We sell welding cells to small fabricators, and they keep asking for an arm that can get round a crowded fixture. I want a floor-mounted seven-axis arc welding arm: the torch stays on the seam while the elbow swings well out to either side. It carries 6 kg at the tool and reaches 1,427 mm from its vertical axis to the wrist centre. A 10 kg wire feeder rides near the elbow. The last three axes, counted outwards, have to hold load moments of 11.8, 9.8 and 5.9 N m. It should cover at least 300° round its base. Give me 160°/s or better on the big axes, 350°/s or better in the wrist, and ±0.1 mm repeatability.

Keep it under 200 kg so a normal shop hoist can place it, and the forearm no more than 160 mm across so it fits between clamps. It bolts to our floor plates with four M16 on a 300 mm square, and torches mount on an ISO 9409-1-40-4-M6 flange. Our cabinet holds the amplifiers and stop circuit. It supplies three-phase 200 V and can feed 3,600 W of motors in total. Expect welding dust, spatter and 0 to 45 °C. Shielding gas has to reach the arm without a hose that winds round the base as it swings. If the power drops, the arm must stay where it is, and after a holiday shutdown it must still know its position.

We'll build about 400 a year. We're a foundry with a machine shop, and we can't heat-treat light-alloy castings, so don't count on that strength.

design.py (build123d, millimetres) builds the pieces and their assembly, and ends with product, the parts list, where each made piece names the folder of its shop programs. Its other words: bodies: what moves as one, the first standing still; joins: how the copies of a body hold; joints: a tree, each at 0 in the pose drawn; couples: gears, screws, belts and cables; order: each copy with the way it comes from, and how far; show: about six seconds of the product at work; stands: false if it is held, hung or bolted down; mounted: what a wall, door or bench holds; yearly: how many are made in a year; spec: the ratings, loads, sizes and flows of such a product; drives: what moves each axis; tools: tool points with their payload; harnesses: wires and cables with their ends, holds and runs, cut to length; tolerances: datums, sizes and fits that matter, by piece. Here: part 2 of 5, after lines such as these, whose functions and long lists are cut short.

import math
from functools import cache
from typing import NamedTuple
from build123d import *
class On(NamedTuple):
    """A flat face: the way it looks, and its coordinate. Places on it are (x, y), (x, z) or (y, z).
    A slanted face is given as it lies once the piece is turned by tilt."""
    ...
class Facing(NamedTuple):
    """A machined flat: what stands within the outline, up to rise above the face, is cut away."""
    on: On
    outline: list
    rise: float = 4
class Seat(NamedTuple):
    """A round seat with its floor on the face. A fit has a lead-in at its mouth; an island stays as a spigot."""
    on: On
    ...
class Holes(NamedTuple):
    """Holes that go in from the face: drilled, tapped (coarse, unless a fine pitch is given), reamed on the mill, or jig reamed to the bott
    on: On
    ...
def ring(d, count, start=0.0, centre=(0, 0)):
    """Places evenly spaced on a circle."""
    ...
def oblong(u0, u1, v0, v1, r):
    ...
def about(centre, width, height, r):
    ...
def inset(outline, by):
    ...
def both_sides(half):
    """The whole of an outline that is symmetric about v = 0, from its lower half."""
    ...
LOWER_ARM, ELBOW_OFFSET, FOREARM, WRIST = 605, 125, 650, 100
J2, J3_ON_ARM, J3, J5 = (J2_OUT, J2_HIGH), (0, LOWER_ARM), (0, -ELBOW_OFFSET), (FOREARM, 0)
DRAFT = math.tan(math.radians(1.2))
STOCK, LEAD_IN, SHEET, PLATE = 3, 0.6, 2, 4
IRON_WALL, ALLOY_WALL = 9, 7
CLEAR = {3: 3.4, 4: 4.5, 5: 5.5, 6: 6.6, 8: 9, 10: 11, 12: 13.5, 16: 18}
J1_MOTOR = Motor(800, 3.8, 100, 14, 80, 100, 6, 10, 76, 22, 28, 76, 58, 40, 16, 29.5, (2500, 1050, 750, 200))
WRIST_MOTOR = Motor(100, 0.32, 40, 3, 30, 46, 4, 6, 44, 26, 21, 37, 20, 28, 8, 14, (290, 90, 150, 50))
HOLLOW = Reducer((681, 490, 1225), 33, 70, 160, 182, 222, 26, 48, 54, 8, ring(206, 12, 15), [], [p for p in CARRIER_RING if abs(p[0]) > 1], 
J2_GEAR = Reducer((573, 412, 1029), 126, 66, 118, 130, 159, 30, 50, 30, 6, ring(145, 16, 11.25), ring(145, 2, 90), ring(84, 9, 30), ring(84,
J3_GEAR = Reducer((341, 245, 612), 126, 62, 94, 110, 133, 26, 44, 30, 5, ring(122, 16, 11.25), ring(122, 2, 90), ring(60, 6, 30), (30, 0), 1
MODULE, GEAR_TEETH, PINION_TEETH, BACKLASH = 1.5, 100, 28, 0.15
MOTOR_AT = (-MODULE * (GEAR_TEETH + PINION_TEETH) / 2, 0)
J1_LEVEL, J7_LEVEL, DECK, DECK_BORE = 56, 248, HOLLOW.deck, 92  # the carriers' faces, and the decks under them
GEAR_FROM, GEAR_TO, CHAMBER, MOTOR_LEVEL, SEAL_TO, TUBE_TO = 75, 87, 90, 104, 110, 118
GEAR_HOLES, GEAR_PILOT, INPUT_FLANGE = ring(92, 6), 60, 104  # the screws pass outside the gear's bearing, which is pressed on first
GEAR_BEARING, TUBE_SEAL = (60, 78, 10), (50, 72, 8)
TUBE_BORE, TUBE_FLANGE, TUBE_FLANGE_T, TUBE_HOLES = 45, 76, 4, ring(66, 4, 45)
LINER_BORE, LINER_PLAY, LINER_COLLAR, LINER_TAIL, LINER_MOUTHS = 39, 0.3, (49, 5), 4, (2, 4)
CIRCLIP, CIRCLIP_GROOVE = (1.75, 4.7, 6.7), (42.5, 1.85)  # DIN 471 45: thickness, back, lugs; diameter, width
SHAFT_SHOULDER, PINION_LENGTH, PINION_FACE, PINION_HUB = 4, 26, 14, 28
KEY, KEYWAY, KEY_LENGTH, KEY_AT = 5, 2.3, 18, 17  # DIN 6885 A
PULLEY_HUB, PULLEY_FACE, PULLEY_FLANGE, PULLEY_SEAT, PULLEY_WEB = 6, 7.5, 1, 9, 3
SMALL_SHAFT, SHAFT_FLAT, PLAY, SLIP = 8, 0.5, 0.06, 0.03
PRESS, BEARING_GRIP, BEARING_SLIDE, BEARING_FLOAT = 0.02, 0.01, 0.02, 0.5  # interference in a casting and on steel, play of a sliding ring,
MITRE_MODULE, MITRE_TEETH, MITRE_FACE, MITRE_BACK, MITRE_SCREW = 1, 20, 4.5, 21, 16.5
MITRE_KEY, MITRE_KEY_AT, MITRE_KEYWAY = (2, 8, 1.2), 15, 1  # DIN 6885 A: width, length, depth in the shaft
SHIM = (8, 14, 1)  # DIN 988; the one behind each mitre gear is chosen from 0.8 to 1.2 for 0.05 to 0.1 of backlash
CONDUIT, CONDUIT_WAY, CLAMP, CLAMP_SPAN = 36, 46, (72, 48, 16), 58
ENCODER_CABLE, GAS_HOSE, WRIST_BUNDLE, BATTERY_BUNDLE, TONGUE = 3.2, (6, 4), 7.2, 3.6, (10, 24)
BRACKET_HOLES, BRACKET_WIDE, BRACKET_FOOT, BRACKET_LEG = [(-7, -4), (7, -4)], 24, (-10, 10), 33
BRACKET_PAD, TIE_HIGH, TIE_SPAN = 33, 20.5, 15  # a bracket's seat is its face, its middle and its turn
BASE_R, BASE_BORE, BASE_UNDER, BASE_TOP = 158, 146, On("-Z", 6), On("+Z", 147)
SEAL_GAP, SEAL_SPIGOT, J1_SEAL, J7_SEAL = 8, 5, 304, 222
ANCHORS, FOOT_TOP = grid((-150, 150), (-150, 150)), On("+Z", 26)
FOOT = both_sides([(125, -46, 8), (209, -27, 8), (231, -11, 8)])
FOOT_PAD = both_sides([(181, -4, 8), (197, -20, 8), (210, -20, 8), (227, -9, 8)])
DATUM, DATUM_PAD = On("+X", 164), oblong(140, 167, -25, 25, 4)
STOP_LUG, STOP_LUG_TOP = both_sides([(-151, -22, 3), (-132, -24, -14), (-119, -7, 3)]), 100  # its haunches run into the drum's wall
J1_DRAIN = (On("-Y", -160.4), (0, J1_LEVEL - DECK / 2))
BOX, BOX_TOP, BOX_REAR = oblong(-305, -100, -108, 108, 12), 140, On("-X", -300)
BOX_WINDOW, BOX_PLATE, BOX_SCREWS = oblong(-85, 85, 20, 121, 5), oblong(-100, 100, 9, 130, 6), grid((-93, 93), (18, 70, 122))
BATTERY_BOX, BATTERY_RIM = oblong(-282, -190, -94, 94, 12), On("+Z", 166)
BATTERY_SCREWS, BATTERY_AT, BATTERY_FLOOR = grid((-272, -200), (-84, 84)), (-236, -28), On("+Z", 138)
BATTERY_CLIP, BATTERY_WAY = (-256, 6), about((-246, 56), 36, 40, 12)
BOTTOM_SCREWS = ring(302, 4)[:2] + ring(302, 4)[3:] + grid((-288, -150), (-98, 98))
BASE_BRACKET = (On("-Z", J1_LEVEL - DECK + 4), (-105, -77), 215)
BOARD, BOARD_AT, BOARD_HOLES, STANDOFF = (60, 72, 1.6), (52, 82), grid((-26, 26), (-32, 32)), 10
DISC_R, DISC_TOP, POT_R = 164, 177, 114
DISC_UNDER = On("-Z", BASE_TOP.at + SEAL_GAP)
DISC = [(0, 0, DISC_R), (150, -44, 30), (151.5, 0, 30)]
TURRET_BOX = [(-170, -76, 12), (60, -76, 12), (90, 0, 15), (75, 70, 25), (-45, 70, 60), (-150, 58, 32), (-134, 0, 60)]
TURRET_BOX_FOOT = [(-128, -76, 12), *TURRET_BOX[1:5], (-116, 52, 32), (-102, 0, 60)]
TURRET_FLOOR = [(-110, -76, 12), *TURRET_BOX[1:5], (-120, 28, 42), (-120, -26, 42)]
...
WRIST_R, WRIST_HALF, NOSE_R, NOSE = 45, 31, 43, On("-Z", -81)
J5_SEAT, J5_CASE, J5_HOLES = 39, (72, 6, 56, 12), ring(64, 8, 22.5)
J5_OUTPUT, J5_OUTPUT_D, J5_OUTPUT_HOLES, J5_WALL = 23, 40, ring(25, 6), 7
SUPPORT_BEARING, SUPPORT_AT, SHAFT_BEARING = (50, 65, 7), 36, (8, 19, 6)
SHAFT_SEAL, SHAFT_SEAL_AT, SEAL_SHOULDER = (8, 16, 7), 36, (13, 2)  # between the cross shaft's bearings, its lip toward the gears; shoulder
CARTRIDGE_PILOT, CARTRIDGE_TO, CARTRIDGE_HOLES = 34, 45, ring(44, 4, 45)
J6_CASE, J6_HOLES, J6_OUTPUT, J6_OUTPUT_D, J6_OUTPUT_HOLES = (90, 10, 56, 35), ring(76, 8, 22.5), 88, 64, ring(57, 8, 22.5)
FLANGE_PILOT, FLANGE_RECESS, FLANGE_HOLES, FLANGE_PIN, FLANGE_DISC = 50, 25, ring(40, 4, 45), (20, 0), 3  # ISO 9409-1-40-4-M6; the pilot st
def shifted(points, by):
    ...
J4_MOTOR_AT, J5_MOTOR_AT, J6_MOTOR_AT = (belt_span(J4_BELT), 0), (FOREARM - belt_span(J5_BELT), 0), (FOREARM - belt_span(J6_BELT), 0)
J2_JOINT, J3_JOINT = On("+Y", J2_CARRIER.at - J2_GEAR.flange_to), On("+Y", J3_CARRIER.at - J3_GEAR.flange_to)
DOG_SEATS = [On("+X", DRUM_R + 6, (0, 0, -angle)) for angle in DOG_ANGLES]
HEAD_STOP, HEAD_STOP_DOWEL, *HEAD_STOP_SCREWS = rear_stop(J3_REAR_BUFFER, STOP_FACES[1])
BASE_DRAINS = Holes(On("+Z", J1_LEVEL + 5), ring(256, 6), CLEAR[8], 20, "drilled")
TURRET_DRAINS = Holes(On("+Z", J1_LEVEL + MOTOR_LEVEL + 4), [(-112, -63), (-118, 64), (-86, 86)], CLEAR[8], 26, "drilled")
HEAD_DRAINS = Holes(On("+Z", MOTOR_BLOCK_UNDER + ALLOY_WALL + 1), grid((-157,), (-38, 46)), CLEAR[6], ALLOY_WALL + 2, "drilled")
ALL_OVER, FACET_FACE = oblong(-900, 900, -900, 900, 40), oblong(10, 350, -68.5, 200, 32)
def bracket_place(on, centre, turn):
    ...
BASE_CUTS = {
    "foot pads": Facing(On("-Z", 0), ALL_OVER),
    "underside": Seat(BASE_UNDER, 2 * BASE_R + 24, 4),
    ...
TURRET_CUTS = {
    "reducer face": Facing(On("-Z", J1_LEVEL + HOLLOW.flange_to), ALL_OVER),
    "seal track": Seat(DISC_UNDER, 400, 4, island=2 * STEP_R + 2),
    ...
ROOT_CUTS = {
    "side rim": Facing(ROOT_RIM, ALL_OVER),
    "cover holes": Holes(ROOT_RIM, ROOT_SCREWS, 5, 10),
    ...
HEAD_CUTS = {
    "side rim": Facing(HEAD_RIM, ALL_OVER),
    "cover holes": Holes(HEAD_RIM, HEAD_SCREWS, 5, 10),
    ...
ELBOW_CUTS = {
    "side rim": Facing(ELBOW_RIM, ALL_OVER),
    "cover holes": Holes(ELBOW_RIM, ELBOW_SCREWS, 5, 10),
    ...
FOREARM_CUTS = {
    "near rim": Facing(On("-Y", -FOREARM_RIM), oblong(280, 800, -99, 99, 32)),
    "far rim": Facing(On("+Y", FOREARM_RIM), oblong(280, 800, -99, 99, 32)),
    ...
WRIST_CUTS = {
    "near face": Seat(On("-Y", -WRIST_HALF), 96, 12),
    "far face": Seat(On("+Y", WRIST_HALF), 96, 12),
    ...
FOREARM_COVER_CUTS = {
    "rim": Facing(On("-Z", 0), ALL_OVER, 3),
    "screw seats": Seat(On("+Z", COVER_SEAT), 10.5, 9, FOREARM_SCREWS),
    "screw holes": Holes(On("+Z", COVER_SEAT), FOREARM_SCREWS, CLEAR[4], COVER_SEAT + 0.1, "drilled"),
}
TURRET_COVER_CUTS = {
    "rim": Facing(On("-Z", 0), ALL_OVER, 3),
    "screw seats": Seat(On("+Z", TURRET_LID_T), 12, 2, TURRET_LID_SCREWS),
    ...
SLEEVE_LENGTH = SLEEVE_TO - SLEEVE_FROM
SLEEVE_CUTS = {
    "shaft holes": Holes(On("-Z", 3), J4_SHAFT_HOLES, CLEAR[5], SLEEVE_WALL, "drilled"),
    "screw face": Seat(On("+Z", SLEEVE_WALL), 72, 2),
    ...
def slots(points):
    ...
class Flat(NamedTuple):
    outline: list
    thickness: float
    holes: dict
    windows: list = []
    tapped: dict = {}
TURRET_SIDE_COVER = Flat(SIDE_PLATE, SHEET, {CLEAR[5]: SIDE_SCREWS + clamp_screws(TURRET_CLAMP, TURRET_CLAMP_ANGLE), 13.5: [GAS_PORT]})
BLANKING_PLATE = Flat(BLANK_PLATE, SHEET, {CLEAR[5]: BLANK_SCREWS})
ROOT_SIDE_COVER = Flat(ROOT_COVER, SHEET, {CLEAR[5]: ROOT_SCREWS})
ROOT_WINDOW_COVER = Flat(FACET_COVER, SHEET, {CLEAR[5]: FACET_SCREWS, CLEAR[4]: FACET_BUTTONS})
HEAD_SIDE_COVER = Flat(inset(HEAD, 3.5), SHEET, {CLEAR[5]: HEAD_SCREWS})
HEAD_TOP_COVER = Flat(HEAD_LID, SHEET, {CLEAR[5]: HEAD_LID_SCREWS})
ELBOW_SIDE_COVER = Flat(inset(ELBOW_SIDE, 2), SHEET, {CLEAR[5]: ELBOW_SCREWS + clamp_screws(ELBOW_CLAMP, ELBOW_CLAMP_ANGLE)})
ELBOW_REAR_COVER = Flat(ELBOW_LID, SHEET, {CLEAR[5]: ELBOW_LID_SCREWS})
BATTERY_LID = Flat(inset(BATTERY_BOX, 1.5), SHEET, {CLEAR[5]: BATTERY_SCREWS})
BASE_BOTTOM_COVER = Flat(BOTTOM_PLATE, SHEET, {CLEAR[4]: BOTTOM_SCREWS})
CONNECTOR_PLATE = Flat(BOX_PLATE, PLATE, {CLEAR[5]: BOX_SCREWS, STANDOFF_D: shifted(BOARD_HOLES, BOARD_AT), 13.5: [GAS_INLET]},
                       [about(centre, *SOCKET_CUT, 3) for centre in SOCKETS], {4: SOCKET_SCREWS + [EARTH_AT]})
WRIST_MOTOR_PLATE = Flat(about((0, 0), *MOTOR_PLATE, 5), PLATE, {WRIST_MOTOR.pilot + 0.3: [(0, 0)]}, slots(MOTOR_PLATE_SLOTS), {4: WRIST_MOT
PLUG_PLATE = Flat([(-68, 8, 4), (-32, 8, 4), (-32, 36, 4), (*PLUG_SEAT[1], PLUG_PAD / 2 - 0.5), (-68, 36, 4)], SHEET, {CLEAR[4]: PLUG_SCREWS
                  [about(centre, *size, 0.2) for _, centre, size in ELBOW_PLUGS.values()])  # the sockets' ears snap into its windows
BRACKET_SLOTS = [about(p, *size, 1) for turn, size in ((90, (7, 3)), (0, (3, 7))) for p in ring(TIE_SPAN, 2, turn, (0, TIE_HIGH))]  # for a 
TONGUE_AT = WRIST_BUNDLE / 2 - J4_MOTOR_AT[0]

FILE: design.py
def j4_plate_blank(tip):
    """The J4 motor's plate, whose tongue holds the wrist's wires on the axis"""
    half = TONGUE[0] / 2
    return Flat(both_sides([(tip + 2, 2 - half, 2), (-26, -half - 4, -4), (-17, -18, 5), (-6, -30, 6), (6, -30, 6), (17, -18, 5)]),
                PLATE, WRIST_MOTOR_PLATE.holes, slots(J4_PLATE_SLOTS), {4: ring(WRIST_MOTOR.circle, 2, 135)})


# ---------------------------------------------------------------- turned pieces: (diameter, from, to) outside and inside
class Round(NamedTuple):
    outside: list
    inside: list
    edge: float = 0.5


GEAR_TIP, PINION_TIP, GEAR_FACE = MODULE * (GEAR_TEETH + 2), MODULE * (PINION_TEETH + 2), GEAR_TO - GEAR_FROM
GEAR_HUB = CHAMBER - GEAR_FROM
CENTRE_GEAR = Round([(GEAR_TIP, 0, GEAR_FACE), (65, GEAR_FACE, GEAR_HUB), (GEAR_BEARING[0] + BEARING_GRIP, GEAR_HUB, GEAR_HUB + 9.5)], [(GEAR_PILOT, 0, 4), (HOLLOW.bore, 4, GEAR_HUB + 9.5)])
GEAR_CUTS = {"counterbores": Seat(On("+Z", GEAR_FACE - 5.5), 9.5, 5.5, GEAR_HOLES), "holes": Holes(On("+Z", GEAR_FACE), GEAR_HOLES, CLEAR[5], GEAR_FACE + 1, "drilled")}
GREASE_HOLES = Holes(On("+Z", GEAR_FACE), ring(118, 3, 30), CLEAR[6], GEAR_FACE + 1, "drilled")
PINION = Round([(PINION_TIP, 0, PINION_FACE), (PINION_HUB, PINION_FACE, PINION_LENGTH)], [(J1_MOTOR.shaft_d, 0, PINION_LENGTH)])
CABLE_TUBE = Round([(TUBE_FLANGE, -TUBE_FLANGE_T, 0), (HOLLOW.bore - SLIP, 0, 8), (TUBE_SEAL[0], 8, TUBE_TO)], [(TUBE_BORE, -TUBE_FLANGE_T, TUBE_TO)], 0.8)
LINER_GROOVE_AT = -TUBE_FLANGE_T - LINER_PLAY - CIRCLIP_GROOVE[1]
LINER_FROM, LINER_TO = LINER_GROOVE_AT - LINER_TAIL, TUBE_TO + LINER_COLLAR[1]
TUBE_LINER = Round([(TUBE_BORE - LINER_PLAY, LINER_FROM, TUBE_TO), (LINER_COLLAR[0], TUBE_TO, LINER_TO)], [], 0.4)
TUBE_CUTS = {"holes": Holes(On("-Z", -TUBE_FLANGE_T), TUBE_HOLES, CLEAR[4], TUBE_FLANGE_T + 1, "drilled")}
J4_SHAFT_FROM, J4_SHAFT_WALL, J4_SHAFT_TO = J4_OUTPUT - 2, J4_OUTPUT + 6, SLEEVE_FROM + 3
# The guard tube keeps the wrist's wires off J4's fast hollow input; its collar is shut in between the reducer and the shaft.
GUARD_COLLAR, GUARD_PILOT, GUARD_TO = 25, J4_OUTPUT - 19, J4_OUTPUT + 1.8
J4_GUARD_TUBE = Round([(J4_INPUT[1] - 1.4, J4_INPUT[2], GUARD_PILOT), (J4_INPUT[1] - PLAY, GUARD_PILOT, J4_OUTPUT), (GUARD_COLLAR, J4_OUTPUT, GUARD_TO)], [(15.2, J4_INPUT[2], GUARD_TO)], 0.4)
J4_SHAFT = Round([(58, J4_SHAFT_FROM, J4_BEARING_AT - 2), (J4_BEARING[0] - BEARING_SLIDE, J4_BEARING_AT - 2, J4_SHAFT_TO)],
                 [(J4_OUTPUT_D, J4_SHAFT_FROM, J4_OUTPUT), (GUARD_COLLAR + 0.5, J4_OUTPUT, J4_OUTPUT + 2), (22, J4_OUTPUT + 2, J4_SHAFT_WALL),
                  (J4_SHAFT_BORE, J4_SHAFT_WALL, J4_SHAFT_TO)], 0.8)
J4_SHAFT_CUTS = {"reducer holes": Holes(On("-Z", J4_OUTPUT), J4_OUTPUT_HOLES, CLEAR[4], 7, "drilled"), "sleeve holes": Holes(On("+Z", J4_SHAFT_TO), J4_SHAFT_HOLES, 5, 9)}
CARTRIDGE_FROM, SUPPORT_TO = MITRE_BACK + SHIM[2], SUPPORT_AT + SUPPORT_BEARING[2] + BEARING_FLOAT
# The cross shaft's inner rings turn against the pull of belt and gear, so they are pressed on, and the outer rings slide.
SHAFT_BEARING_SEAT = SHAFT_BEARING[1] + BEARING_SLIDE / 2  # the middle of 19 H7
CARTRIDGE = Round([(CARTRIDGE_PILOT - SLIP, CARTRIDGE_FROM, WRIST_HALF), (SUPPORT_BEARING[0] - BEARING_SLIDE, WRIST_HALF, SUPPORT_TO), (54, SUPPORT_TO, CARTRIDGE_TO)],
                  [(SHAFT_BEARING_SEAT, CARTRIDGE_FROM, CARTRIDGE_FROM + SHAFT_BEARING[2]), (SHAFT_SEAL[1], CARTRIDGE_FROM + SHAFT_BEARING[2], SHAFT_SEAL_AT),
                   (SEAL_SHOULDER[0], SHAFT_SEAL_AT, SHAFT_SEAL_AT + SEAL_SHOULDER[1]), (SHAFT_SEAL[1], SHAFT_SEAL_AT + SEAL_SHOULDER[1], CARTRIDGE_TO - SHAFT_BEARING[2]),
                   (SHAFT_BEARING_SEAT, CARTRIDGE_TO - SHAFT_BEARING[2], CARTRIDGE_TO)])
CARTRIDGE_CUTS = {"holes": Holes(On("+Z", CARTRIDGE_TO), CARTRIDGE_HOLES, CLEAR[3], CARTRIDGE_TO - WRIST_HALF + 1, "drilled")}
CROSS_SHAFT_FROM, CROSS_SHAFT_TO = 9, PULLEY_AT + PULLEY_SEAT
CROSS_SHAFT_D = SMALL_SHAFT + 0.004  # the middle of 8 k5: tight in the bearings, and a push fit in the H7 bores of gear and pulley
CROSS_SHAFT = Round([(CROSS_SHAFT_D, CROSS_SHAFT_FROM, CROSS_SHAFT_TO)], [], 0.3)
SHAFT_FLAT_AT = On("+X", SMALL_SHAFT / 2 - SHAFT_FLAT)
KEY_SEAT = Facing(On("+X", SMALL_SHAFT / 2 - MITRE_KEY[2]), [(0, MITRE_KEY_AT + end * (MITRE_KEY[1] - MITRE_KEY[0]) / 2, MITRE_KEY[0] / 2) for end in (-1, 1)], MITRE_KEY[0])
CROSS_SHAFT_CUTS = {"pulley flat": Facing(SHAFT_FLAT_AT, oblong(-12, 12, PULLEY_AT - 0.5, CROSS_SHAFT_TO + 2, 4), 2),
                    "key seat": KEY_SEAT,
                    "end hole": Holes(On("+Z", CROSS_SHAFT_TO), [(0, 0)], 3, 6)}
FLANGE_HIGH = WRIST - J6_OUTPUT
TOOL_FLANGE = Round([(J6_OUTPUT_D, 0, FLANGE_DISC), (FLANGE_PILOT, FLANGE_DISC, FLANGE_HIGH)], [(FLANGE_RECESS, 0, FLANGE_HIGH)])
TOOL_FLANGE_CUTS = {"tool holes": Holes(On("+Z", FLANGE_HIGH), FLANGE_HOLES, 6, FLANGE_HIGH + 2), "pin hole": Holes(On("+Z", FLANGE_HIGH), [FLANGE_PIN], 6, 7, "reamed"),
                    "screw holes": Holes(On("+Z", FLANGE_DISC), J6_OUTPUT_HOLES, CLEAR[3], FLANGE_DISC + 1, "drilled")}
STOP_DOG = Round([(DOG[0] - PLAY, 0, DOG[1])], [(CLEAR[8], 0, DOG[1] - DOG[2]), (13.5, DOG[1] - DOG[2], DOG[1])])
STOP_PIN_NECK = J1_STOP[0].at - STOP_LUG_TOP - 2
STOP_PIN_TIP = STOP_PIN_NECK + STOP_SLEEVE[2]
STOP_GROOVE_FROM, STOP_GROOVE_TO = (J1_STOP[0].at - STOP_LOCK[1][1] + side * STOP_GROOVE[1] / 2 for side in (-1, 1))
STOP_PIN = Round([(STOP_PIN_D - SLIP, -STOP_PIN_SUNK, STOP_GROOVE_FROM), (STOP_GROOVE[0], STOP_GROOVE_FROM, STOP_GROOVE_TO), (STOP_PIN_D - SLIP, STOP_GROOVE_TO, STOP_PIN_NECK),
                  (STOP_SLEEVE[0], STOP_PIN_NECK, STOP_PIN_TIP)], [], LEAD_IN)
STOP_PIN_CUTS = {"end hole": Holes(On("+Z", STOP_PIN_TIP), [(0, 0)], 6, 12), "puller hole": Holes(On("-Z", -STOP_PIN_SUNK), [(0, 0)], 8, 14)}
STOP_CUTS = {"counterbores": Seat(STOP_SINK, 14, STOP_HIGH - 24, STOP_SCREWS), "holes": Holes(STOP_SINK, STOP_SCREWS, CLEAR[8], 24.5, "drilled"),
             "dowel hole": Holes(On("-Z", STOP_SEAT.at), [STOP_DOWEL_AT], STOP_DOWEL[0], STOP_DOWEL[1] / 2 + 1, "reamed"),
             "front pad hole": Holes(STOP_FACES[0], [(STOP_PAD, DOG_LEVEL)], 6, 12), "rear pad hole": Holes(STOP_FACES[1], [(STOP_PAD, DOG_LEVEL)], 6, 12)}


# ================================================================ sketches and features
def tangents(outline):
    """For each circle of an outline: where its arc begins, its middle, and where it ends."""
    normals = [math.atan2(b[1] - a[1], b[0] - a[0]) - math.acos((a[2] - b[2]) / math.dist(a[:2], b[:2]))
               for a, b in zip(outline, outline[1:] + outline[:1])]
    arcs = []
    for k, (u, v, r) in enumerate(outline):
        start = normals[k - 1]
        sweep = (normals[k] - start) % math.tau if r > 0 else -((start - normals[k]) % math.tau)
        arcs.append([(u + r * math.cos(start + sweep * t), v + r * math.sin(start + sweep * t)) for t in (0, 0.5, 1)])
    return arcs


def sketch(outline, on=On("+Z", 0)):
    arcs = tangents(outline)
    edges = [edge for arc, following in zip(arcs, arcs[1:] + arcs[:1])
             for edge in (Edge.make_three_point_arc(*arc), Edge.make_line(arc[2], following[0]))]
    return on.plane() * Face(Wire(edges))


def section(points):
    """Half the section of a round piece: (radius, z) or (radius, z, corner radius)."""
    face = Face(Wire.make_polygon([(p[0], 0, p[1]) for p in points]))
    for r, z, corner in (p for p in points if len(p) == 3):
        face = face.fillet_2d(corner, [face.vertices().sort_by_distance((r, 0, z))[0]])
    return face


def turned(points, place=Location()):
    return place * Solid.revolve(section(points), 360, Axis.Z)


def prism(outline, on, low, high):
    """The outline, from one height above a face to another."""
    return Solid.extrude(sketch(outline, on.up(low)), Plane(on.place()).z_dir * (high - low))


def posts(on, points, d, low, high):
    return [Solid.make_cylinder(d / 2, high - low, Plane(on.up(low).place(*p))) for p in points]


def bosses(on, points, d, depth):
    """Screw bosses with round ends, behind a rim."""
    return [turned([(0, 2 * STOCK), (d / 2, 2 * STOCK), (d / 2, -depth, d / 3), (0, -depth)], on.place(*p)) for p in points]


def lofted(axis, rows, first=0, last=0):
    """A body through rows (coordinate, outline) along an axis, with the edges of its ends rounded."""
    body = Solid.make_loft([sketch(outline, On("+" + axis, at)).outer_wire() for at, outline in rows], ruled=True)
    for r, at in ((first, rows[0][0]), (last, rows[-1][0])):
        if r:
            body = body.fillet(r, body.edges().filter_by_position(getattr(Axis, axis), at - 0.01, at + 0.01))
    return body

def drafted(axis, outline, low, high, first=0, last=0):
    """A cast body that narrows away from the parting at 0."""
    levels = [low, 0, high] if low < 0 < high else [low, high]
    nearest = min(abs(at) for at in levels)
    return lofted(axis, [(at, inset(outline, (abs(at) - nearest) * DRAFT)) for at in levels], first, last)


def cored(axis, outline, low, high, first=0, last=0):
    return lofted(axis, [(low, outline), (high, outline)], first, last)


def ramp(low_y, high_y, low_z, high_z):
    """What lies outside a side of the lower arm that rises in an S from one level to the other."""
    way, far = math.copysign(1, high_z - low_z), 300
    low, high = Vector(-far, low_y, low_z), Vector(-far, high_y, high_z)
    middle, along = (low + high) / 2, Vector(0, 0, way)
    corners = [high, high + along * far, high + along * far - (0, far, 0), low - along * far - (0, far, 0), low - along * far, low]
    edges = [Edge.make_tangent_arc(low, along, middle), Edge.make_tangent_arc(high, -along, middle)]
    return Solid.extrude(Face(Wire(edges + [Edge.make_line(a, b) for a, b in zip(corners, corners[1:])])), (2 * far, 0, 0))


def blend(part, body, radius, mode=Mode.ADD):
    """Adds or cuts a body, and rounds the edges where it meets what is there."""
    add(body, mode=mode)
    fillet(part.edges(Select.NEW), radius)


def hole_depth(holes):
    """How deep the drill's full diameter goes."""
    return holes.depth + {"tapped": 3 * holes.pitch, "reamed": 1}.get(holes.kind, 0)


def drill_size(holes):
    return {"tapped": round(holes.d - holes.pitch + 0.01, 1), "drilled": holes.d}.get(holes.kind, round(holes.d - 0.2, 1))


def machine(cuts):
    """Cuts faces, seats and holes into the piece that is being built."""
    drilled = []
    for cut in cuts.values():
        if isinstance(cut, Facing):
            add(prism(cut.outline, cut.on, 0, cut.rise), clean=False, mode=Mode.SUBTRACT)
            continue
        r = cut.d / 2
        if isinstance(cut, Seat):
            mouth = [(r, cut.rise - LEAD_IN), (r + LEAD_IN, cut.rise)] if cut.fit else [(r, cut.rise)]
            profile = [(cut.island / 2, 0), (r, 0), *mouth, (cut.island / 2, cut.rise)]
            add([turned(profile, cut.on.place(*p)) for p in cut.points], clean=False, mode=Mode.SUBTRACT)
        else:
            core, deep = drill_size(cut) / 2, hole_depth(cut)
            below = [(core, -cut.depth), (core, -deep)] if core < r and deep > cut.depth else []
            profile = [(0, 0), (r, 0), (r, -cut.depth), *below, (0, -deep - core * math.tan(math.radians(31 if cut.kind == "jig reamed" else 20)))]
            drilled += [turned(profile, cut.on.place(*p)) for p in cut.points]
    if drilled:
        add(drilled, mode=Mode.SUBTRACT)


def clamp_place(rim, centre, angle):
    """A conduit clamp under a side cover: z runs along the conduit, y away from the cover."""
    return Pos(centre[0], rim.at + CLAMP[1] / 2, centre[1]) * Rot(0, 90 - angle, 0)


def conduit_slot(place, low, high):
    return place * prism([(0, -30, CONDUIT_WAY / 2), (0, 0, CONDUIT_WAY / 2)], On("+Z", 0), low, high)


# ================================================================ castings: the skins, with their stock
@cache
def base_skin():
    under, top = BASE_UNDER.at - STOCK, BASE_TOP.at + SEAL_SPIGOT + STOCK
    with BuildPart() as skin:
        revolve(section([(0, under), (BASE_R + 3, under), (BASE_R, top), (0, top)]), Axis.Z)
        blend(skin, drafted("Z", BOX, under, BOX_TOP, last=9), 6)
        blend(skin, drafted("Z", BATTERY_BOX, BOX_TOP - 10, BATTERY_RIM.at + STOCK), 3)
        ribs = [lofted("Z", [(20, [(140, side * 41, 7), (204, side * 27, 6)]), (62, [(138, side * 41, 5), (146, side * 39, 4.5)])]) for side in (-1, 1)]
        with PolarLocations(0, 4, 45):
            blend(skin, drafted("Z", FOOT, under, FOOT_TOP.at + 2, last=3), 4)
            add([*ribs, lofted("Z", [(-STOCK, inset(FOOT_PAD, 1)), (under, FOOT_PAD)])])
        add(drafted("Z", DATUM_PAD, under, 20, last=2))
    return skin.part


@cache
def turret_skin():
    mouth, under, pot = J1_LEVEL + HOLLOW.flange_to - STOCK, DISC_UNDER.at - STOCK, STEP_UNDER
    with BuildPart() as skin:
        extrude(sketch(DISC, On("+Z", under)), 50)
        blend(skin, turned([(0, DISC_TOP + 14), (2 * DISC_R, DISC_TOP - 14), (2 * DISC_R, 250), (0, 250)], Rot(0, 0, 180)), 6, Mode.SUBTRACT)
        blend(skin, lofted("Z", [(DISC_TOP - 12, TURRET_BOX_FOOT), (DISC_TOP + 20, TURRET_BOX), (TURRET_RIM.at + STOCK, TURRET_BOX)], last=5), 7)
        blend(skin, drafted("Y", UPRIGHT, *UPRIGHT_Y, 4, 5), 6)
        blend(skin, drafted("Y", SIDE_BOX, SIDE_RIM.at - STOCK, -50, 3, 7), 2.5)
        blend(skin, drafted("Y", J2_LUG, -142, -50, 5), 2)
        add(drafted("Y", inset(BLANK_PLATE, -1), BLANK_RIM.at - STOCK, -76))
        add(turned([(0, -8), (20, -8), (14.5, -1, 8), (13, NIPPLE_GUARD, 3), (0, NIPPLE_GUARD)], J2_NIPPLE[0].place(*J2_NIPPLE[1])))
        revolve(section([(0, mouth), (POT_R, mouth), (POT_R, pot, 5), (STEP_R, pot + 1), (STEP_R, under + 1), (0, under + 1)]), Axis.Z)
        add(turned([(0, mouth + 10), (33, mouth + 13, 8), (33, under), (0, under)], Pos(*MOTOR_AT)))  # round the pinion
        add(Rot(0, 0, STOP_PIN_ANGLE) * cored("Z", oblong(POT_R - 18, STEP_R - 0.5, -22, 22, 17), mouth, under))  # round the stop pin
        blend(skin, drafted("Y", oblong(96, 140, DISC_TOP - 12, STOP_BOSS_TOP, 6), 0, STOP_LOCK[0].at, last=2), 1.5)
    return skin.part


def bowl(wall):
    """The cup under the J7 deck with its two slanted facets; with a wall, the room inside it."""
    top = J7_LEVEL - DECK if wall else STOP_SEAT.at + SEAL_SPIGOT + STOCK
    under = BOWL_UNDER + wall
    with BuildPart() as cup:
        revolve(section([(0, under), (DRUM_R - 8 - wall, under, 34 - wall), (DRUM_R - wall, 215, 120), (DRUM_R - wall, top), (0, top)]), Axis.Z)
        for facet in FACETS:
            blend(cup, prism(oblong(-300, 300, -200, 200, 1), facet, -wall - 2 if wall else STOCK, 150), 4, Mode.SUBTRACT)
    return cup.part


@cache
def root_skin():
    inner, rim = J2_JOINT.at - 1, ROOT_RIM.at - STOCK
    with BuildPart() as skin:
        add(drafted("Y", ROOT, rim - 5, inner, last=3))
        blend(skin, ramp(ROOT_FACE, rim, *ROOT_RAMP), 5, Mode.SUBTRACT)
        recess = [(u, min(v, 114), r + 17) for u, v, r in ROOT_RECESS]
        blend(skin, lofted("Y", [(rim - 2, recess), (ROOT_FACE + 4, ROOT_RECESS)], last=3), 2, Mode.SUBTRACT)
        blend(skin, bowl(0), 5)
        add(turned([(0, -10), (83.5, -10), (83, STOCK), (0, STOCK)], J2_JOINT.place()))
        add(drafted("Y", oblong(-36, 26, 236, STOP_SEAT.at + STOCK, 4), -163, -100, 3))  # under the stop block
        blend(skin, turned([(0, -28), (18, -28), (15, 2), (0, 2)], J2_BUFFER[0].place(*J2_BUFFER[1])), 4)
        blend(skin, lofted("Y", list(zip(REAR_LUG_Y, (REAR_LUG_FOOT, REAR_LUG))), 3, 3), 2.5)
        add(turned([(0, -8), (LARGE_BUFFER[0] / 2 - 2, -8), (LARGE_BUFFER[0] / 2 + 0.5, -2), (LARGE_BUFFER[0] / 2 + 0.5, 2), (0, 2)], J2_REAR_BUFFER[0].place(*J2_REAR_BUFFER[1])))
    return skin.part


def flank(wall):
    """The head's tapering body; with a wall, the room inside it."""
    rims = []
    for z, row in FLANK.items():
        points = [Vector(x, y, z) for x, y in row]
        inside = [p + Vector(0, 0, wall).cross((after - before).normalized()) for before, p, after in zip(points[-1:] + points, points, points[1:] + points)]
        rims.append(Edge.make_spline(inside, periodic=True, parameters=list(range(len(row) + 1))))
    return Solid(Shell([Face.make_surface_from_curves(*rims), *(Face(Wire([rim])) for rim in rims)]))


@cache
def head_skin():
    under, rim = STOP_SEAT.at + SEAL_GAP - STOCK, HEAD_RIM.at - STOCK
    with BuildPart() as skin:
        add(flank(0))
        split(bisect_by=On("-Y", rim - 5).plane(), keep=Keep.BOTTOM)
        add(drafted("Y", EAR, rim - 5, -50))
        creases = skin.edges(Select.NEW).filter_by(lambda edge: edge.bounding_box().size.Y > 90).sort_by(Axis.X)
        for crease, radius in zip(creases, EAR_NECK):
            fillet(skin.edges().sort_by_distance(crease.center())[0], radius)
        blend(skin, cored("X", oblong(EAR_BACK, 300, FLANK_TOP, 800, 10), -200, 200), 8, Mode.SUBTRACT)
        blend(skin, turned([(DRUM_R, 200), (300, 200), (300, HEAD_CHIN + 6), (DRUM_R, HEAD_CHIN, CHIN_R)], Rot(0, 0, 180)), 12, Mode.SUBTRACT)
        blend(skin, ramp(EAR_FACE, rim, *EAR_RAMP), 5, Mode.SUBTRACT)
        recess = [(u, max(v, 515), r + 11) for u, v, r in EAR_RECESS]
        blend(skin, lofted("Y", [(rim - 2, recess), (EAR_FLOOR, EAR_RECESS)], last=3), 2, Mode.SUBTRACT)
        add(turned([(0, -20), (68.5, -20), (68, STOCK), (0, STOCK)], J3_JOINT.place(*J3_ON_ARM)))
        blend(skin, lofted("Z", [(MOTOR_BLOCK_UNDER, MOTOR_BLOCK), (HEAD_TOP.at + STOCK, MOTOR_BLOCK)], 8, 6), 5)
        blend(skin, turned([(0, -27), (17, -27), (14, 2), (0, 2)], J3_BUFFER[0].place(*J3_BUFFER[1])), 2)
        add([turned([(0, -10), (DOG_PAD / 2 + 12, -10), (DOG_PAD / 2, -3), (DOG_PAD / 2 - 0.5, DOG_SUNK + 2), (0, DOG_SUNK + 2)], seat.place(0, DOG_LEVEL)) for seat in DOG_SEATS])
        split(bisect_by=Plane.XY.offset(under))
        add(drafted("Y", oblong(-158, -123, 461, HEAD_TOP.at - 2, 4), 76, HEAD_STOP_SEAT.at + 2))  # under the stop block
    return skin.part


def elbow_body(wall):
    """The elbow's box, whose front swells toward the nose; with a wall, the room inside it."""
    def row(y, ahead):
        return y, [(u + ahead * (u > 100), v, r - wall - abs(y) * DRAFT + 2) for u, v, r in ELBOW_SIDE]
    return lofted("Y", [row(ELBOW_RIM.at - STOCK - wall, 0), row(0, 16), row(ELBOW_FAR - wall, 0)], 0 if wall else 3, 11 - wall)


@cache
def elbow_skin():
    with BuildPart() as skin:
        add(elbow_body(0))
        blend(skin, turned([(0, -70), (SLEEVE_R - 24, -70), (SLEEVE_R + 2, -25, 20), (SLEEVE_R + 2, STOCK), (0, STOCK)], ELBOW_NOSE.place()), 6)
        blend(skin, drafted("Y", WEB, *WEB_Y, 3, 6), 6)
        blend(skin, drafted("Y", J4_BOX, *J4_BOX_Y, 8, 8), 5)
        blend(skin, lofted("Y", [(J4_BOX_Y[1] - 1, STRETCH_LUG_FOOT), (J3_REAR_BUFFER[1][1] + 14, STRETCH_LUG)], last=3), 4)
        split(bisect_by=ELBOW_REAR.up(STOCK).plane())
        blend(skin, turned([(0, -8), (19, -8), (16, 2), (0, 2)], ELBOW_GLAND[0].place(*ELBOW_GLAND[1])), 3)
        blend(skin, drafted("Y", FEEDER_PAD, -134, 5, 4, 4), 4)
        blend(skin, drafted("Y", FOLD_PAD, -130, -50, 5), 3)
    return skin.part


@cache
def sleeve_skin():
    length = SLEEVE_TO - SLEEVE_FROM
    with BuildPart() as skin:
        revolve(section([(0, -STOCK), (SLEEVE_R + 4, -STOCK), (SLEEVE_R + 2, length + STOCK), (0, length + STOCK)]), Axis.Z)
    return skin.part


@cache
def forearm_skin():
    front, side = SLEEVE_TO + FOREARM_FLANGE + 2, FOREARM_RIM + STOCK
    with BuildPart() as skin:
        add(drafted("Y", FOREARM_SIDE, -side, side, 4, 4))
        add(turned([(0, 0), (NECK_R - 1, 0), (NECK_R - 1, front + 9, 10), (78, front + 42, 30), (78, 800), (0, 800)], On("+X", 0).place()), mode=Mode.INTERSECT)
        add(turned([(0, SLEEVE_TO - 2 * STOCK), (SLEEVE_R, SLEEVE_TO - 2 * STOCK), (SLEEVE_R, front - 0.5, 4), (0, front + 8)], On("+X", 0).place()))
    return skin.part


@cache
def wrist_skin():
    side = WRIST_HALF + 2
    with BuildPart() as skin:
        add(drafted("Y", [(-30, -52, 8), (30, -52, 8), (0, 0, WRIST_R + 0.5)], -side, side, 4, 4))
        revolve(section([(0, NOSE.at - STOCK), (NOSE_R + 1, NOSE.at - STOCK), (NOSE_R + 1, NOSE.at + 8, 4), (NOSE_R - 1, NOSE.at + 14, 8), (NOSE_R - 2, -50, 12), (28, -38), (0, -38)]), Axis.Z)
    return skin.part


@cache
def forearm_cover_skin():
    high = FOREARM_HALF - FOREARM_RIM
    with BuildPart() as skin:
        add(lofted("Z", [(-2, FOREARM_COVER), (COVER_SEAT + 1, inset(FOREARM_COVER, 0.3)), (high, inset(FOREARM_COVER, 9))], last=8))
    return skin.part


@cache
def turret_cover_skin():
    with BuildPart() as skin:
        add(lofted("Z", [(-2, TURRET_LID), (TURRET_LID_T + 1.6, inset(TURRET_LID, 0.3))], last=2))
        blend(skin, turned([(0, 0), (DOME_R + 6, 0), (DOME_R - 20, TURRET_LID_T + DOME_HIGH, 20), (0, TURRET_LID_T + DOME_HIGH)], Pos(*MOTOR_AT)), 8)
    return skin.part


# ================================================================ castings: the rooms inside
def conduit_places():
    """The four conduit clamps, each in its link."""
    return {"turret": clamp_place(SIDE_RIM, TURRET_CLAMP, TURRET_CLAMP_ANGLE), "root": clamp_place(ROOT_RIM, ROOT_HOLDER, 90),
            "head": clamp_place(HEAD_RIM, HEAD_HOLDER, 90), "elbow": clamp_place(ELBOW_RIM, ELBOW_CLAMP, ELBOW_CLAMP_ANGLE)}


def gear_room(level):
    """The room for a hollow reducer, its centre gear and its pinion."""
    body = HOLLOW.body / 2 - STOCK
    steps = [(0, 30), (body, 30), (body, CHAMBER, 5), (33, CHAMBER), (33, SEAL_TO - 2), (28, SEAL_TO - 2), (28, 130), (0, 130)]
    return [turned(steps, Pos(0, 0, level)), turned([(0, 63), (26, 63, 4), (26, 115), (0, 115)], Pos(*MOTOR_AT, level))]


def seal_boss(level):
    return turned([(0, CHAMBER), (40, CHAMBER), (40, SEAL_TO + 5, 3), (0, SEAL_TO + 5)], Pos(0, 0, level))


def holder_pad(rim, centre, toward):
    """A shelf on the end wall of a cable box, for the conduit holder."""
    return prism(about((centre[0], centre[1] + 10 * toward), CLAMP[0] + 4, CLAMP[2] + 22, 4), rim.up(-CLAMP[1]), -11, STOCK)


def corner_pads(rim, screws, depth):
    """Pads for a side cover's screws, which fill the corners of its opening."""
    middle = [sum(row) / len(screws) for row in zip(*screws)]
    centres = [[c + math.copysign(14, c - m) for c, m in zip(screw, middle)] for screw in screws]
    return [cored("Y", about(centre, 40, 40, 6), rim.at - 2 * STOCK, rim.at + depth, last=3) for centre in centres]


def bracket_rib(seat, reach):
    """A rib from the wall behind a cable bracket's heel."""
    return bracket_place(*seat) * prism(oblong(-BRACKET_WIDE / 2 - 1, BRACKET_WIDE / 2 + 1, -reach, BRACKET_FOOT[1] - 2, 5), On("+Z", 0), -12, 2)


@cache
def base_room():
    deck, roof = J1_LEVEL + 4, BOX_TOP - IRON_WALL
    with BuildPart() as room:
        add(cored("Z", oblong(BOX_REAR.at + 12, -100, -98, 98, 22), 0, roof, last=5))
        add(turned([(0, deck - 12), (BASE_R, deck - 12, 5), (BASE_R, 200), (0, 200)]), mode=Mode.SUBTRACT)
        revolve(section([(0, 0), (BASE_BORE + 3, 0), (BASE_BORE + 3, deck - 13, 5), (84, deck - 13), (74, J1_LEVEL - DECK - STOCK), (DECK_BORE / 2, J1_LEVEL - DECK - STOCK),
                         (DECK_BORE / 2, deck), (BASE_BORE + 2, deck, 6), (BASE_BORE, 160), (0, 160)]), Axis.Z)
        add(Rot(0, 0, STOP_PIN_ANGLE) * drafted("Z", STOP_LUG, deck - 5, STOP_LUG_TOP), mode=Mode.SUBTRACT)
        add(cored("Y", about(J1_DRAIN[1], 22, DECK + 4, 8), -BASE_R, -72), mode=Mode.SUBTRACT)  # round the drain's drilling
        add(posts(BASE_BRACKET[0], [BASE_BRACKET[1]], BRACKET_PAD - 2, -8, 2), mode=Mode.SUBTRACT)
        add(bosses(BASE_UNDER, BOTTOM_SCREWS, 16, 20), mode=Mode.SUBTRACT)
        add(prism(BOX_WINDOW, BOX_REAR, -20, 8))
        add(cored("Z", about((BATTERY_AT[0], 0), 76, 172, 30), BOX_TOP, 175, first=3))
        add(cored("Z", BATTERY_WAY, roof - 5, BOX_TOP + 5))  # way for the battery lead
    return room.part


@cache
def turret_room():
    floor, roof = J1_LEVEL + MOTOR_LEVEL + STOCK, TURRET_RIM.at - 10
    upright = [(20, 173, 7), (141, 173, 7), (192, 326, 9), (*J2, -SHOULDER_R - 3), (85, 352, 6), (-12, 388, -95), (0, 282, 5)]
    case, flange = J2_GEAR.body / 2 + 3, J2_GEAR.flange / 2 + 2.5
    with BuildPart() as room:
        add(lofted("Z", [(floor, inset(TURRET_FLOOR, IRON_WALL)), (DISC_TOP + 27, inset(TURRET_BOX, IRON_WALL)), (roof, inset(TURRET_BOX, IRON_WALL))]))
        add(cored("Y", inset(SIDE_PLATE, 6), SIDE_RIM.at - 5, -59))
        add(cored("Y", J2_LUG_CORE, *J2_LUG_CORE_Y, 3, 3))
        add(bosses(SIDE_RIM, SIDE_SCREWS, 17, 20), mode=Mode.SUBTRACT)
        add(prism(about((TURRET_BRACKET[1][0], 194), 32, 50, 12), TURRET_BRACKET[0], -15, 2), mode=Mode.SUBTRACT)
        add(cored("Y", upright, UPRIGHT_Y[0] + IRON_WALL, UPRIGHT_Y[1] - IRON_WALL - 2))
        add(seal_boss(J1_LEVEL), mode=Mode.SUBTRACT)
        add(gear_room(J1_LEVEL))
        add(prism(TURRET_WINDOW, TURRET_RIM, -15, 15))
        add(bosses(TURRET_RIM, LIFTING_HOLES, 26, 20), mode=Mode.SUBTRACT)
        add(conduit_slot(conduit_places()["turret"], 10, 45))
        add(prism(oblong(-166, -130, 216, 262, 10), BLANK_RIM, -16, 5))  # for the welding lines
        add(turned([(0, -40), (22, -40), (22, 3.5), (case, 3.5, 2), (case, 27), (flange, 27, 2), (flange, 55), (0, 55)], J2_CARRIER.place(*J2)))
    return room.part


@cache
def root_room():
    deck, back = J7_LEVEL - DECK, J2_JOINT.at - ALLOY_WALL
    with BuildPart() as room:
        add(cored("Y", oblong(-102, 46, 152, 239, 6), ROOT_RIM.at - 5, back, last=3))
        add(turned([(0, deck), (DRUM_R - 2, deck, 5), (DRUM_R - 2, 300), (0, 300)]), mode=Mode.SUBTRACT)
        add(bosses(ROOT_RIM, ROOT_SCREWS, 15, 20), mode=Mode.SUBTRACT)
        add(bosses(STOP_SEAT, STOP_SCREWS, 19, 27) + bosses(STOP_SEAT, [STOP_DOWEL_AT], 26, 21), mode=Mode.SUBTRACT)
        add(holder_pad(ROOT_RIM, ROOT_HOLDER, -1), mode=Mode.SUBTRACT)
        add(posts(ROOT_EARTH[0], [ROOT_EARTH[1]], 11, -24, 2), mode=Mode.SUBTRACT)
        add(cored("Y", [(-88, 62, 8), (0, 0, -86), (38, 104, 8), (36, 170, 8), (-92, 170, 8)], ROOT_FACE + 12, back - 2, 3, 3))
        add(prism(oblong(-110, -84, 84, 150, 6), J2_JOINT, -40, 0), mode=Mode.SUBTRACT)  # behind the rear buffer's lug
        add(bowl(ALLOY_WALL))
        add([prism(FACET_WINDOW, facet, -14, 5) for facet in FACETS])
        add(posts(ROOT_CUTS["bolt face"].on, [(0, 0)], ROOT_CUTS["bolt face"].d - 3, -2, 2), mode=Mode.SUBTRACT)
        add(turned([(0, deck - 5), (DECK_BORE / 2, deck - 5), (DECK_BORE / 2, J7_LEVEL + 3), (96, J7_LEVEL + 3), (100, 265), (0, 265)]))
        add(conduit_slot(conduit_places()["root"], -40, -9))
        add(bracket_rib(ROOT_BRACKET, 50), mode=Mode.SUBTRACT)
        add(turned([(0, -34), (50, -34, 5), (54, -18), (J2_GEAR.body / 2 - STOCK, -18), (J2_GEAR.body / 2 - STOCK, 8), (0, 8)], J2_JOINT.place()))
    return room.part


@cache
def head_room():
    floor = J7_LEVEL + MOTOR_LEVEL + STOCK
    with BuildPart() as cable_box:
        add(flank(ALLOY_WALL))
        blend(cable_box, cored("Z", ALL_OVER, floor, FLANK_TOP - ALLOY_WALL), 4, Mode.INTERSECT)
        split(bisect_by=HEAD_RIM.up(5).plane(), keep=Keep.BOTTOM)
    with BuildPart() as room:
        add(cored("Z", inset(MOTOR_BLOCK, ALLOY_WALL), MOTOR_BLOCK_UNDER + ALLOY_WALL, HEAD_TOP.at - 9))
        add(turned([(0, 280), (DRUM_R, 280), (DRUM_R, floor - 23), (150, floor - 23, 5), (150, floor), (0, floor)]), mode=Mode.SUBTRACT)
        add(posts(On("+Z", 0), [MOTOR_AT], 66, MOTOR_BLOCK_UNDER, floor - 10), mode=Mode.SUBTRACT)  # round the pinion
        add(cable_box.part)
        add(corner_pads(HEAD_RIM, HEAD_SCREWS, 15), mode=Mode.SUBTRACT)
        add(holder_pad(HEAD_RIM, HEAD_HOLDER, 1), mode=Mode.SUBTRACT)
        add(seal_boss(J7_LEVEL), mode=Mode.SUBTRACT)
        add(gear_room(J7_LEVEL))
        add(posts(On("+Z", J7_LEVEL), [(0, 0)], HOLLOW.flange - 2, 0, HOLLOW.flange_to - STOCK))
        add(prism(HEAD_WINDOW, HEAD_TOP, -30, 5))
        add(bosses(HEAD_STOP_SEAT, HEAD_STOP_SCREWS, 17, 19) + bosses(HEAD_STOP_SEAT, [HEAD_STOP_DOWEL], 26, 21), mode=Mode.SUBTRACT)
        add(conduit_slot(conduit_places()["head"], 9, 45))
        add(bracket_rib(HEAD_BRACKET, 64), mode=Mode.SUBTRACT)
        add(turned([(0, -23), (44, -23), (47, -18), (J3_GEAR.body / 2 - STOCK, -18), (J3_GEAR.body / 2 - STOCK, 8), (0, 8)], J3_JOINT.place(*J3_ON_ARM)))
    return room.part


@cache
def elbow_room():
    along, case, flange = On("+X", 0).place(), J3_GEAR.body / 2 + 3, J3_GEAR.flange / 2 + 2
    seat, bearing = J4_CASE[2] / 2 - STOCK, J4_BEARING[1] / 2 - STOCK
    with BuildPart() as room:
        add(elbow_body(ALLOY_WALL))
        add(bosses(ELBOW_RIM, ELBOW_SCREWS, 16, 20), mode=Mode.SUBTRACT)
        add(cored("X", ELBOW_WINDOW, ELBOW_REAR.at - 8, 55, last=3))
        add(cored("Y", [(40, -130, 10), (92, -90, 20), (108, -50, 12), (40, -50, 10)], WEB_Y[0] + ALLOY_WALL, WEB_Y[1] - ALLOY_WALL - STOCK, 3, 3))
        add(turned([(0, -70), (flange + 6, -70), (flange + 6, -33), (case + 8, -27), (case + 8, 14), (0, 14)], On("+Y", 0).place(*J3)), mode=Mode.SUBTRACT)
        add(turned([(0, J4_SEAT.at - STOCK), (43, J4_SEAT.at - STOCK), (50, 78, 20), (54, 150), (0, 150)], along), mode=Mode.SUBTRACT)  # J4 barrel, whose wall feeds the seat
        add(posts(J4_POSTS, shifted(J4_PLATE_SLOTS, J4_MOTOR_AT), 13, -34, 2), mode=Mode.SUBTRACT)
        add(turned([(0, 50), (seat, 50), (seat, 76), (37.5, 76, 3), (bearing - 1, J4_BEARING_AT + 2), (bearing, 170), (0, 170)], along))
        add(conduit_slot(conduit_places()["elbow"], -40, -9))
        add([bracket_rib(ELBOW_BRACKET, 32), prism(about((PLUG_SEAT[1][0], 61), PLUG_PAD - 2, 32, 5), PLUG_SEAT[0], -15, 2)], mode=Mode.SUBTRACT)
        add(turned([(0, -40), (17, -40), (17, 3.5), (case, 3.5, 2), (case, 18), (flange, 18, 2), (flange, 50), (0, 50)], J3_CARRIER.place(*J3)))  # clear of the case screws' heads
    return room.part


@cache
def forearm_room():
    across, wall, out = On("+Y", 0).place(*J5), LEDGE - 7, FOREARM_RIM + STOCK + 2
    pocket = both_sides([(325, -27, 10), (348, -8, 32), (560, -8, 32), (*J5, 36)])
    with BuildPart() as room:
        add([cored("Y", pocket, LEDGE + STOCK, out), cored("Y", pocket, -out, -LEDGE - STOCK)])
        add(cored("Y", both_sides([(322, -28, 8), (350, -8, 33), (526, -33, 8)]), -wall, wall, 3, 3))
        add(cored("Y", oblong(317, J5_MOTOR_AT[0] - 51, -35, 35, 9), 0, out))
        add(cored("Y", oblong(J6_MOTOR_AT[0] + 51, 526, -35, 35, 9), -out, 0))
        add(cored("Y", about((J5_MOTOR_AT[0], -4), 48, 56, 5), 0, out))
        add(cored("Y", about((J6_MOTOR_AT[0], 4), 48, 56, 5), -out, 0))
        add(turned([(0, -SCOOP_GAP - 4.5), (SCOOP_R + 6, -SCOOP_GAP - 4.5, 5), (SCOOP_R + 6, SCOOP_GAP + 4.5, 5), (0, SCOOP_GAP + 4.5)], across), mode=Mode.SUBTRACT)
        for rim in (On("-Y", -FOREARM_RIM), On("+Y", FOREARM_RIM)):
            add(bosses(rim, FOREARM_SCREWS[3:], 12, 16), mode=Mode.SUBTRACT)
        add(turned([(0, 240), (44, 240), (42, 254), (34, 268), (34, 325), (0, 325)], On("+X", 0).place()))
        add(posts(FOREARM_CLIP[0], [FOREARM_CLIP[1]], 15, -33, 2), mode=Mode.SUBTRACT)
        half = [(0, FORK_GAP), (WRIST_R - 0.5, FORK_GAP), (WRIST_R + 0.5, SCOOP_GAP), (SCOOP_R, SCOOP_GAP, 4)]
        add(turned(half + [(r, -y, *rest) for r, y, *rest in reversed(half)], across))  # the fork, in which the wrist swings
        add(posts(On("+Y", 0), [J5], J5_CASE[2] - 2 * STOCK, -out, out))
    return room.part


@cache
def wrist_room():
    seat, floor, mouth = J6_CASE[2] / 2 - STOCK, J5_WALL + 2 - J5_OUTPUT, CARTRIDGE_PILOT / 2 - 2.5
    with BuildPart() as room:
        add(turned([(0, floor), (WRIST_R - 8, floor, 6), (WRIST_R - 8, WRIST_HALF - 11, 6), (mouth, WRIST_HALF - 11), (mouth, 40), (0, 40)], On("-Y", 0).place()))
        revolve(section([(0, -90), (seat, -90), (seat, -44, 4), (13, -30), (0, -30)]), Axis.Z)
    return room.part


@cache
def sleeve_room():
    rim = SLEEVE_PILOT / 2 - STOCK
    return turned([(0, -10), (22, -10), (22, SLEEVE_WALL + 2), (40, SLEEVE_WALL + 2), (46, SLEEVE_WALL), (SLEEVE_R - 6, SLEEVE_WALL, 6), (SLEEVE_R - 6, SLEEVE_LENGTH - 34, 6), (rim, SLEEVE_LENGTH - 20, 4),
                   (rim, SLEEVE_LENGTH + 10), (0, SLEEVE_LENGTH + 10)])


@cache
def forearm_cover_room():
    pocket = both_sides([(330, -17, 14), (*J5, 32)])
    return lofted("Z", [(-3, pocket), (FOREARM_HALF - FOREARM_RIM - COVER_WALL, inset(pocket, 1.5))], last=3)


@cache
def turret_cover_room():
    return turned([(0, -3), (DOME_R - 6, -3), (DOME_R - 22, DOME_HIGH, 12), (0, DOME_HIGH)], Pos(*MOTOR_AT))

# ================================================================ castings, machined
def make_base():
    with BuildPart() as base:
        add(base_skin())
        add(base_room(), mode=Mode.SUBTRACT)
        machine(BASE_CUTS | {"drains": BASE_DRAINS})
    return base.part


def make_turret():
    with BuildPart() as turret:
        add(turret_skin())
        add(turret_room(), mode=Mode.SUBTRACT)
        machine(TURRET_CUTS | {"drains": TURRET_DRAINS})
    return turret.part


def make_arm_root():
    with BuildPart() as root:
        add(root_skin())
        add(root_room(), mode=Mode.SUBTRACT)
        machine(ROOT_CUTS)
    return root.part


def make_arm_head():
    with BuildPart() as head:
        add(head_skin())
        add(head_room(), mode=Mode.SUBTRACT)
        machine(HEAD_CUTS | {"drains": HEAD_DRAINS})
    return head.part


def make_elbow_housing():
    with BuildPart() as elbow:
        add(elbow_skin())
        add(elbow_room(), mode=Mode.SUBTRACT)
        machine(ELBOW_CUTS)
    return elbow.part


def make_forearm_sleeve():
    shaft, pilot, length = J4_BEARING[0] / 2, SLEEVE_PILOT / 2, SLEEVE_LENGTH
    with BuildPart() as sleeve:
        add(sleeve_skin())
        add(sleeve_room(), mode=Mode.SUBTRACT)
        revolve(section([(0, 3), (shaft, 3), (shaft, LEAD_IN), (shaft + LEAD_IN, 0), (SLEEVE_R - 1, 0), (SLEEVE_R, 1), (SLEEVE_R, length - LEAD_IN), (SLEEVE_R - LEAD_IN, length),
                         (pilot + LEAD_IN, length), (pilot, length - LEAD_IN), (pilot, length - 5), (0, length - 5)]), Axis.Z, mode=Mode.INTERSECT)
        machine(SLEEVE_CUTS)
    return sleeve.part


def make_forearm():
    with BuildPart() as forearm:
        add(forearm_skin())
        add(forearm_room(), mode=Mode.SUBTRACT)
        machine(FOREARM_CUTS)
    return forearm.part


def make_wrist_body():
    with BuildPart() as wrist:
        add(wrist_skin())
        add(wrist_room(), mode=Mode.SUBTRACT)
        machine(WRIST_CUTS)
    return wrist.part


@cache
def make_forearm_cover():
    with BuildPart() as cover:
        add(forearm_cover_skin())
        add(forearm_cover_room(), mode=Mode.SUBTRACT)
        machine(FOREARM_COVER_CUTS)
    return cover.part


def make_turret_cover():
    with BuildPart() as cover:
        add(turret_cover_skin())
        add(turret_cover_room(), mode=Mode.SUBTRACT)
        machine(TURRET_COVER_CUTS)
    return cover.part


# ================================================================ sheet pieces
def cut_flat(flat):
    with BuildPart() as sheet:
        with BuildSketch():
            add(sketch(flat.outline))
            for d, points in (*flat.holes.items(), *flat.tapped.items()):
                with Locations(*points):
                    Circle(d / 2, mode=Mode.SUBTRACT)
            for window in flat.windows:
                add(sketch(window), mode=Mode.SUBTRACT)
        extrude(amount=flat.thickness)
    return sheet.part


def make_turret_side_cover():
    return cut_flat(TURRET_SIDE_COVER)


def make_blanking_plate():
    return cut_flat(BLANKING_PLATE)


def make_root_side_cover():
    return cut_flat(ROOT_SIDE_COVER)


def make_root_window_cover():
    return cut_flat(ROOT_WINDOW_COVER)


def make_head_side_cover():
    return cut_flat(HEAD_SIDE_COVER)


def make_head_top_cover():
    return cut_flat(HEAD_TOP_COVER)


def make_elbow_side_cover():
    return cut_flat(ELBOW_SIDE_COVER)


def make_elbow_rear_cover():
    return cut_flat(ELBOW_REAR_COVER)


def make_battery_lid():
    return cut_flat(BATTERY_LID)


def make_base_bottom_cover():
    return cut_flat(BASE_BOTTOM_COVER)


def make_connector_plate():
    return cut_flat(CONNECTOR_PLATE)


def make_plug_plate():
    return cut_flat(PLUG_PLATE)


def make_wrist_motor_plate():
    return cut_flat(WRIST_MOTOR_PLATE)


def make_j4_motor_plate():
    with BuildPart() as plate:
        with BuildSketch(Plane.XZ) as angle:
            Polygon((TONGUE_AT, -TONGUE[1]), (TONGUE_AT + PLATE, -TONGUE[1]), (TONGUE_AT + PLATE, 0), (TONGUE_AT + 20, 0), (TONGUE_AT + 20, PLATE), (TONGUE_AT, PLATE), align=None)
            fillet(angle.vertices().sort_by_distance((TONGUE_AT, PLATE))[0], 2 * PLATE)
            fillet(angle.vertices().sort_by_distance((TONGUE_AT + PLATE, 0))[0], PLATE)
        extrude(amount=TONGUE[0] / 2, both=True)
        fillet(plate.edges().filter_by(Axis.X).group_by(Axis.Z)[0], 2)
        add(cut_flat(j4_plate_blank(TONGUE_AT + 10)))
    return plate.part


@cache
def make_cable_bracket():
    heel, toe = BRACKET_FOOT
    with BuildPart() as bracket:
        with BuildSketch(Plane.YZ) as angle:
            Polygon((heel, 0), (toe, 0), (toe, BRACKET_LEG), (toe - SHEET, BRACKET_LEG), (toe - SHEET, SHEET), (heel, SHEET), align=None)
            fillet(angle.vertices().sort_by_distance((toe, 0))[0], 2 * SHEET)
            fillet(angle.vertices().sort_by_distance((toe - SHEET, SHEET))[0], SHEET)
        extrude(amount=BRACKET_WIDE / 2, both=True)
        fillet(bracket.edges().filter_by(Axis.Z).group_by(Axis.Y)[0] + bracket.edges().filter_by(Axis.Y).group_by(Axis.Z)[-1], SHEET)
        with Locations(*BRACKET_HOLES):
            Hole(CLEAR[4] / 2)
        add([prism(slot, On("+Y", toe), -SHEET, 0) for slot in BRACKET_SLOTS], mode=Mode.SUBTRACT)
    return bracket.part


def make_encoder_board():
    with BuildPart() as board:
        with BuildSketch():
            Rectangle(*BOARD[:2])
            with Locations(*BOARD_HOLES):
                Circle(1.6, mode=Mode.SUBTRACT)
        extrude(amount=BOARD[2])
    return board.part


# ================================================================ turned and milled pieces
def contour(steps, edge, inside=False):
    """Radius and z along one side of a turned piece, with a chamfer on every corner that stands out."""
    way, points = -1 if inside else 1, []
    for k, (d, low, high) in enumerate(steps):
        for z, other, toward in ((low, k - 1, 1), (high, k + 1, -1)):
            stands_out = not 0 <= other < len(steps) or way * (d - steps[other][0]) > 0
            points += [(d / 2 - way * edge, z), (d / 2, z + toward * edge)][::toward] if stands_out else [(d / 2, z)]
    return points


def round_section(piece):
    outside = contour(piece.outside, piece.edge)
    inside = contour(piece.inside, piece.edge, True) or [(0, outside[0][1]), (0, outside[-1][1])]
    return section(outside + inside[::-1])


def spur_teeth(teeth, module=MODULE):
    """An involute gear's outline, 20 degrees, with a tooth on +x."""
    pitch, pressure = module * teeth / 2, math.radians(20)
    base, root, tip = pitch * math.cos(pressure), pitch - 1.25 * module, pitch + module

    def flank(r, turn, side):
        roll = math.acos(min(base / r, 1))
        half = (math.pi * module / 2 - BACKLASH / 2) / (2 * pitch) + math.tan(pressure) - pressure - math.tan(roll) + roll
        return r * math.cos(turn + side * half), r * math.sin(turn + side * half)

    edges, low = [], max(base, root)
    for turn in (k * math.tau / teeth for k in range(teeth)):
        for side in (-1, 1):
            edges.append(Edge.make_three_point_arc(*(flank(r, turn, side) for r in (low, pitch, tip))))
            if low > root:
                edges.append(Edge.make_line(flank(root, turn, side), flank(low, turn, side)))
        edges += [Edge.make_line(flank(tip, turn, -1), flank(tip, turn, 1)), Edge.make_line(flank(root, turn, 1), flank(root, turn + math.tau / teeth, -1))]
    return Face(Wire(edges))


@cache
def make_centre_gear():
    with BuildPart() as gear:
        revolve(round_section(CENTRE_GEAR), Axis.Z)
        extrude(spur_teeth(GEAR_TEETH), 30, both=True, mode=Mode.INTERSECT)
        machine(GEAR_CUTS | {"grease holes": GREASE_HOLES})
    return gear.part


def keyway(low, high):
    return prism(oblong(0, J1_MOTOR.shaft_d / 2 + KEYWAY, -KEY / 2, KEY / 2, 0.1), On("+Z", 0), low, high)


@cache
def make_motor_pinion():
    with BuildPart() as pinion:
        revolve(round_section(PINION), Axis.Z)
        extrude(spur_teeth(PINION_TEETH), 30, both=True, mode=Mode.INTERSECT)
        add(keyway(0, PINION_LENGTH), mode=Mode.SUBTRACT)
    return pinion.part


def turn_and_drill(piece, cuts):
    with BuildPart() as part:
        revolve(round_section(piece), Axis.Z)
        machine(cuts)
    return part.part


def make_cable_tube():
    return turn_and_drill(CABLE_TUBE, TUBE_CUTS)


@cache
def make_tube_liner():
    with BuildPart() as liner:
        revolve(round_section(TUBE_LINER), Axis.Z)
        Hole(LINER_BORE / 2)
        for end, radius in zip((0, -1), LINER_MOUTHS):
            fillet(liner.edges().filter_by(GeomType.CIRCLE).group_by(Axis.Z)[end].sort_by(SortBy.RADIUS)[0], radius)
        with BuildSketch(Plane.XY.offset(LINER_GROOVE_AT)):
            Circle(TUBE_BORE / 2)
            Circle(CIRCLIP_GROOVE[0] / 2, mode=Mode.SUBTRACT)
        extrude(amount=CIRCLIP_GROOVE[1], mode=Mode.SUBTRACT)
    return liner.part


def make_j4_shaft():
    return turn_and_drill(J4_SHAFT, J4_SHAFT_CUTS)


def make_j4_guard_tube():
    return turn_and_drill(J4_GUARD_TUBE, {})
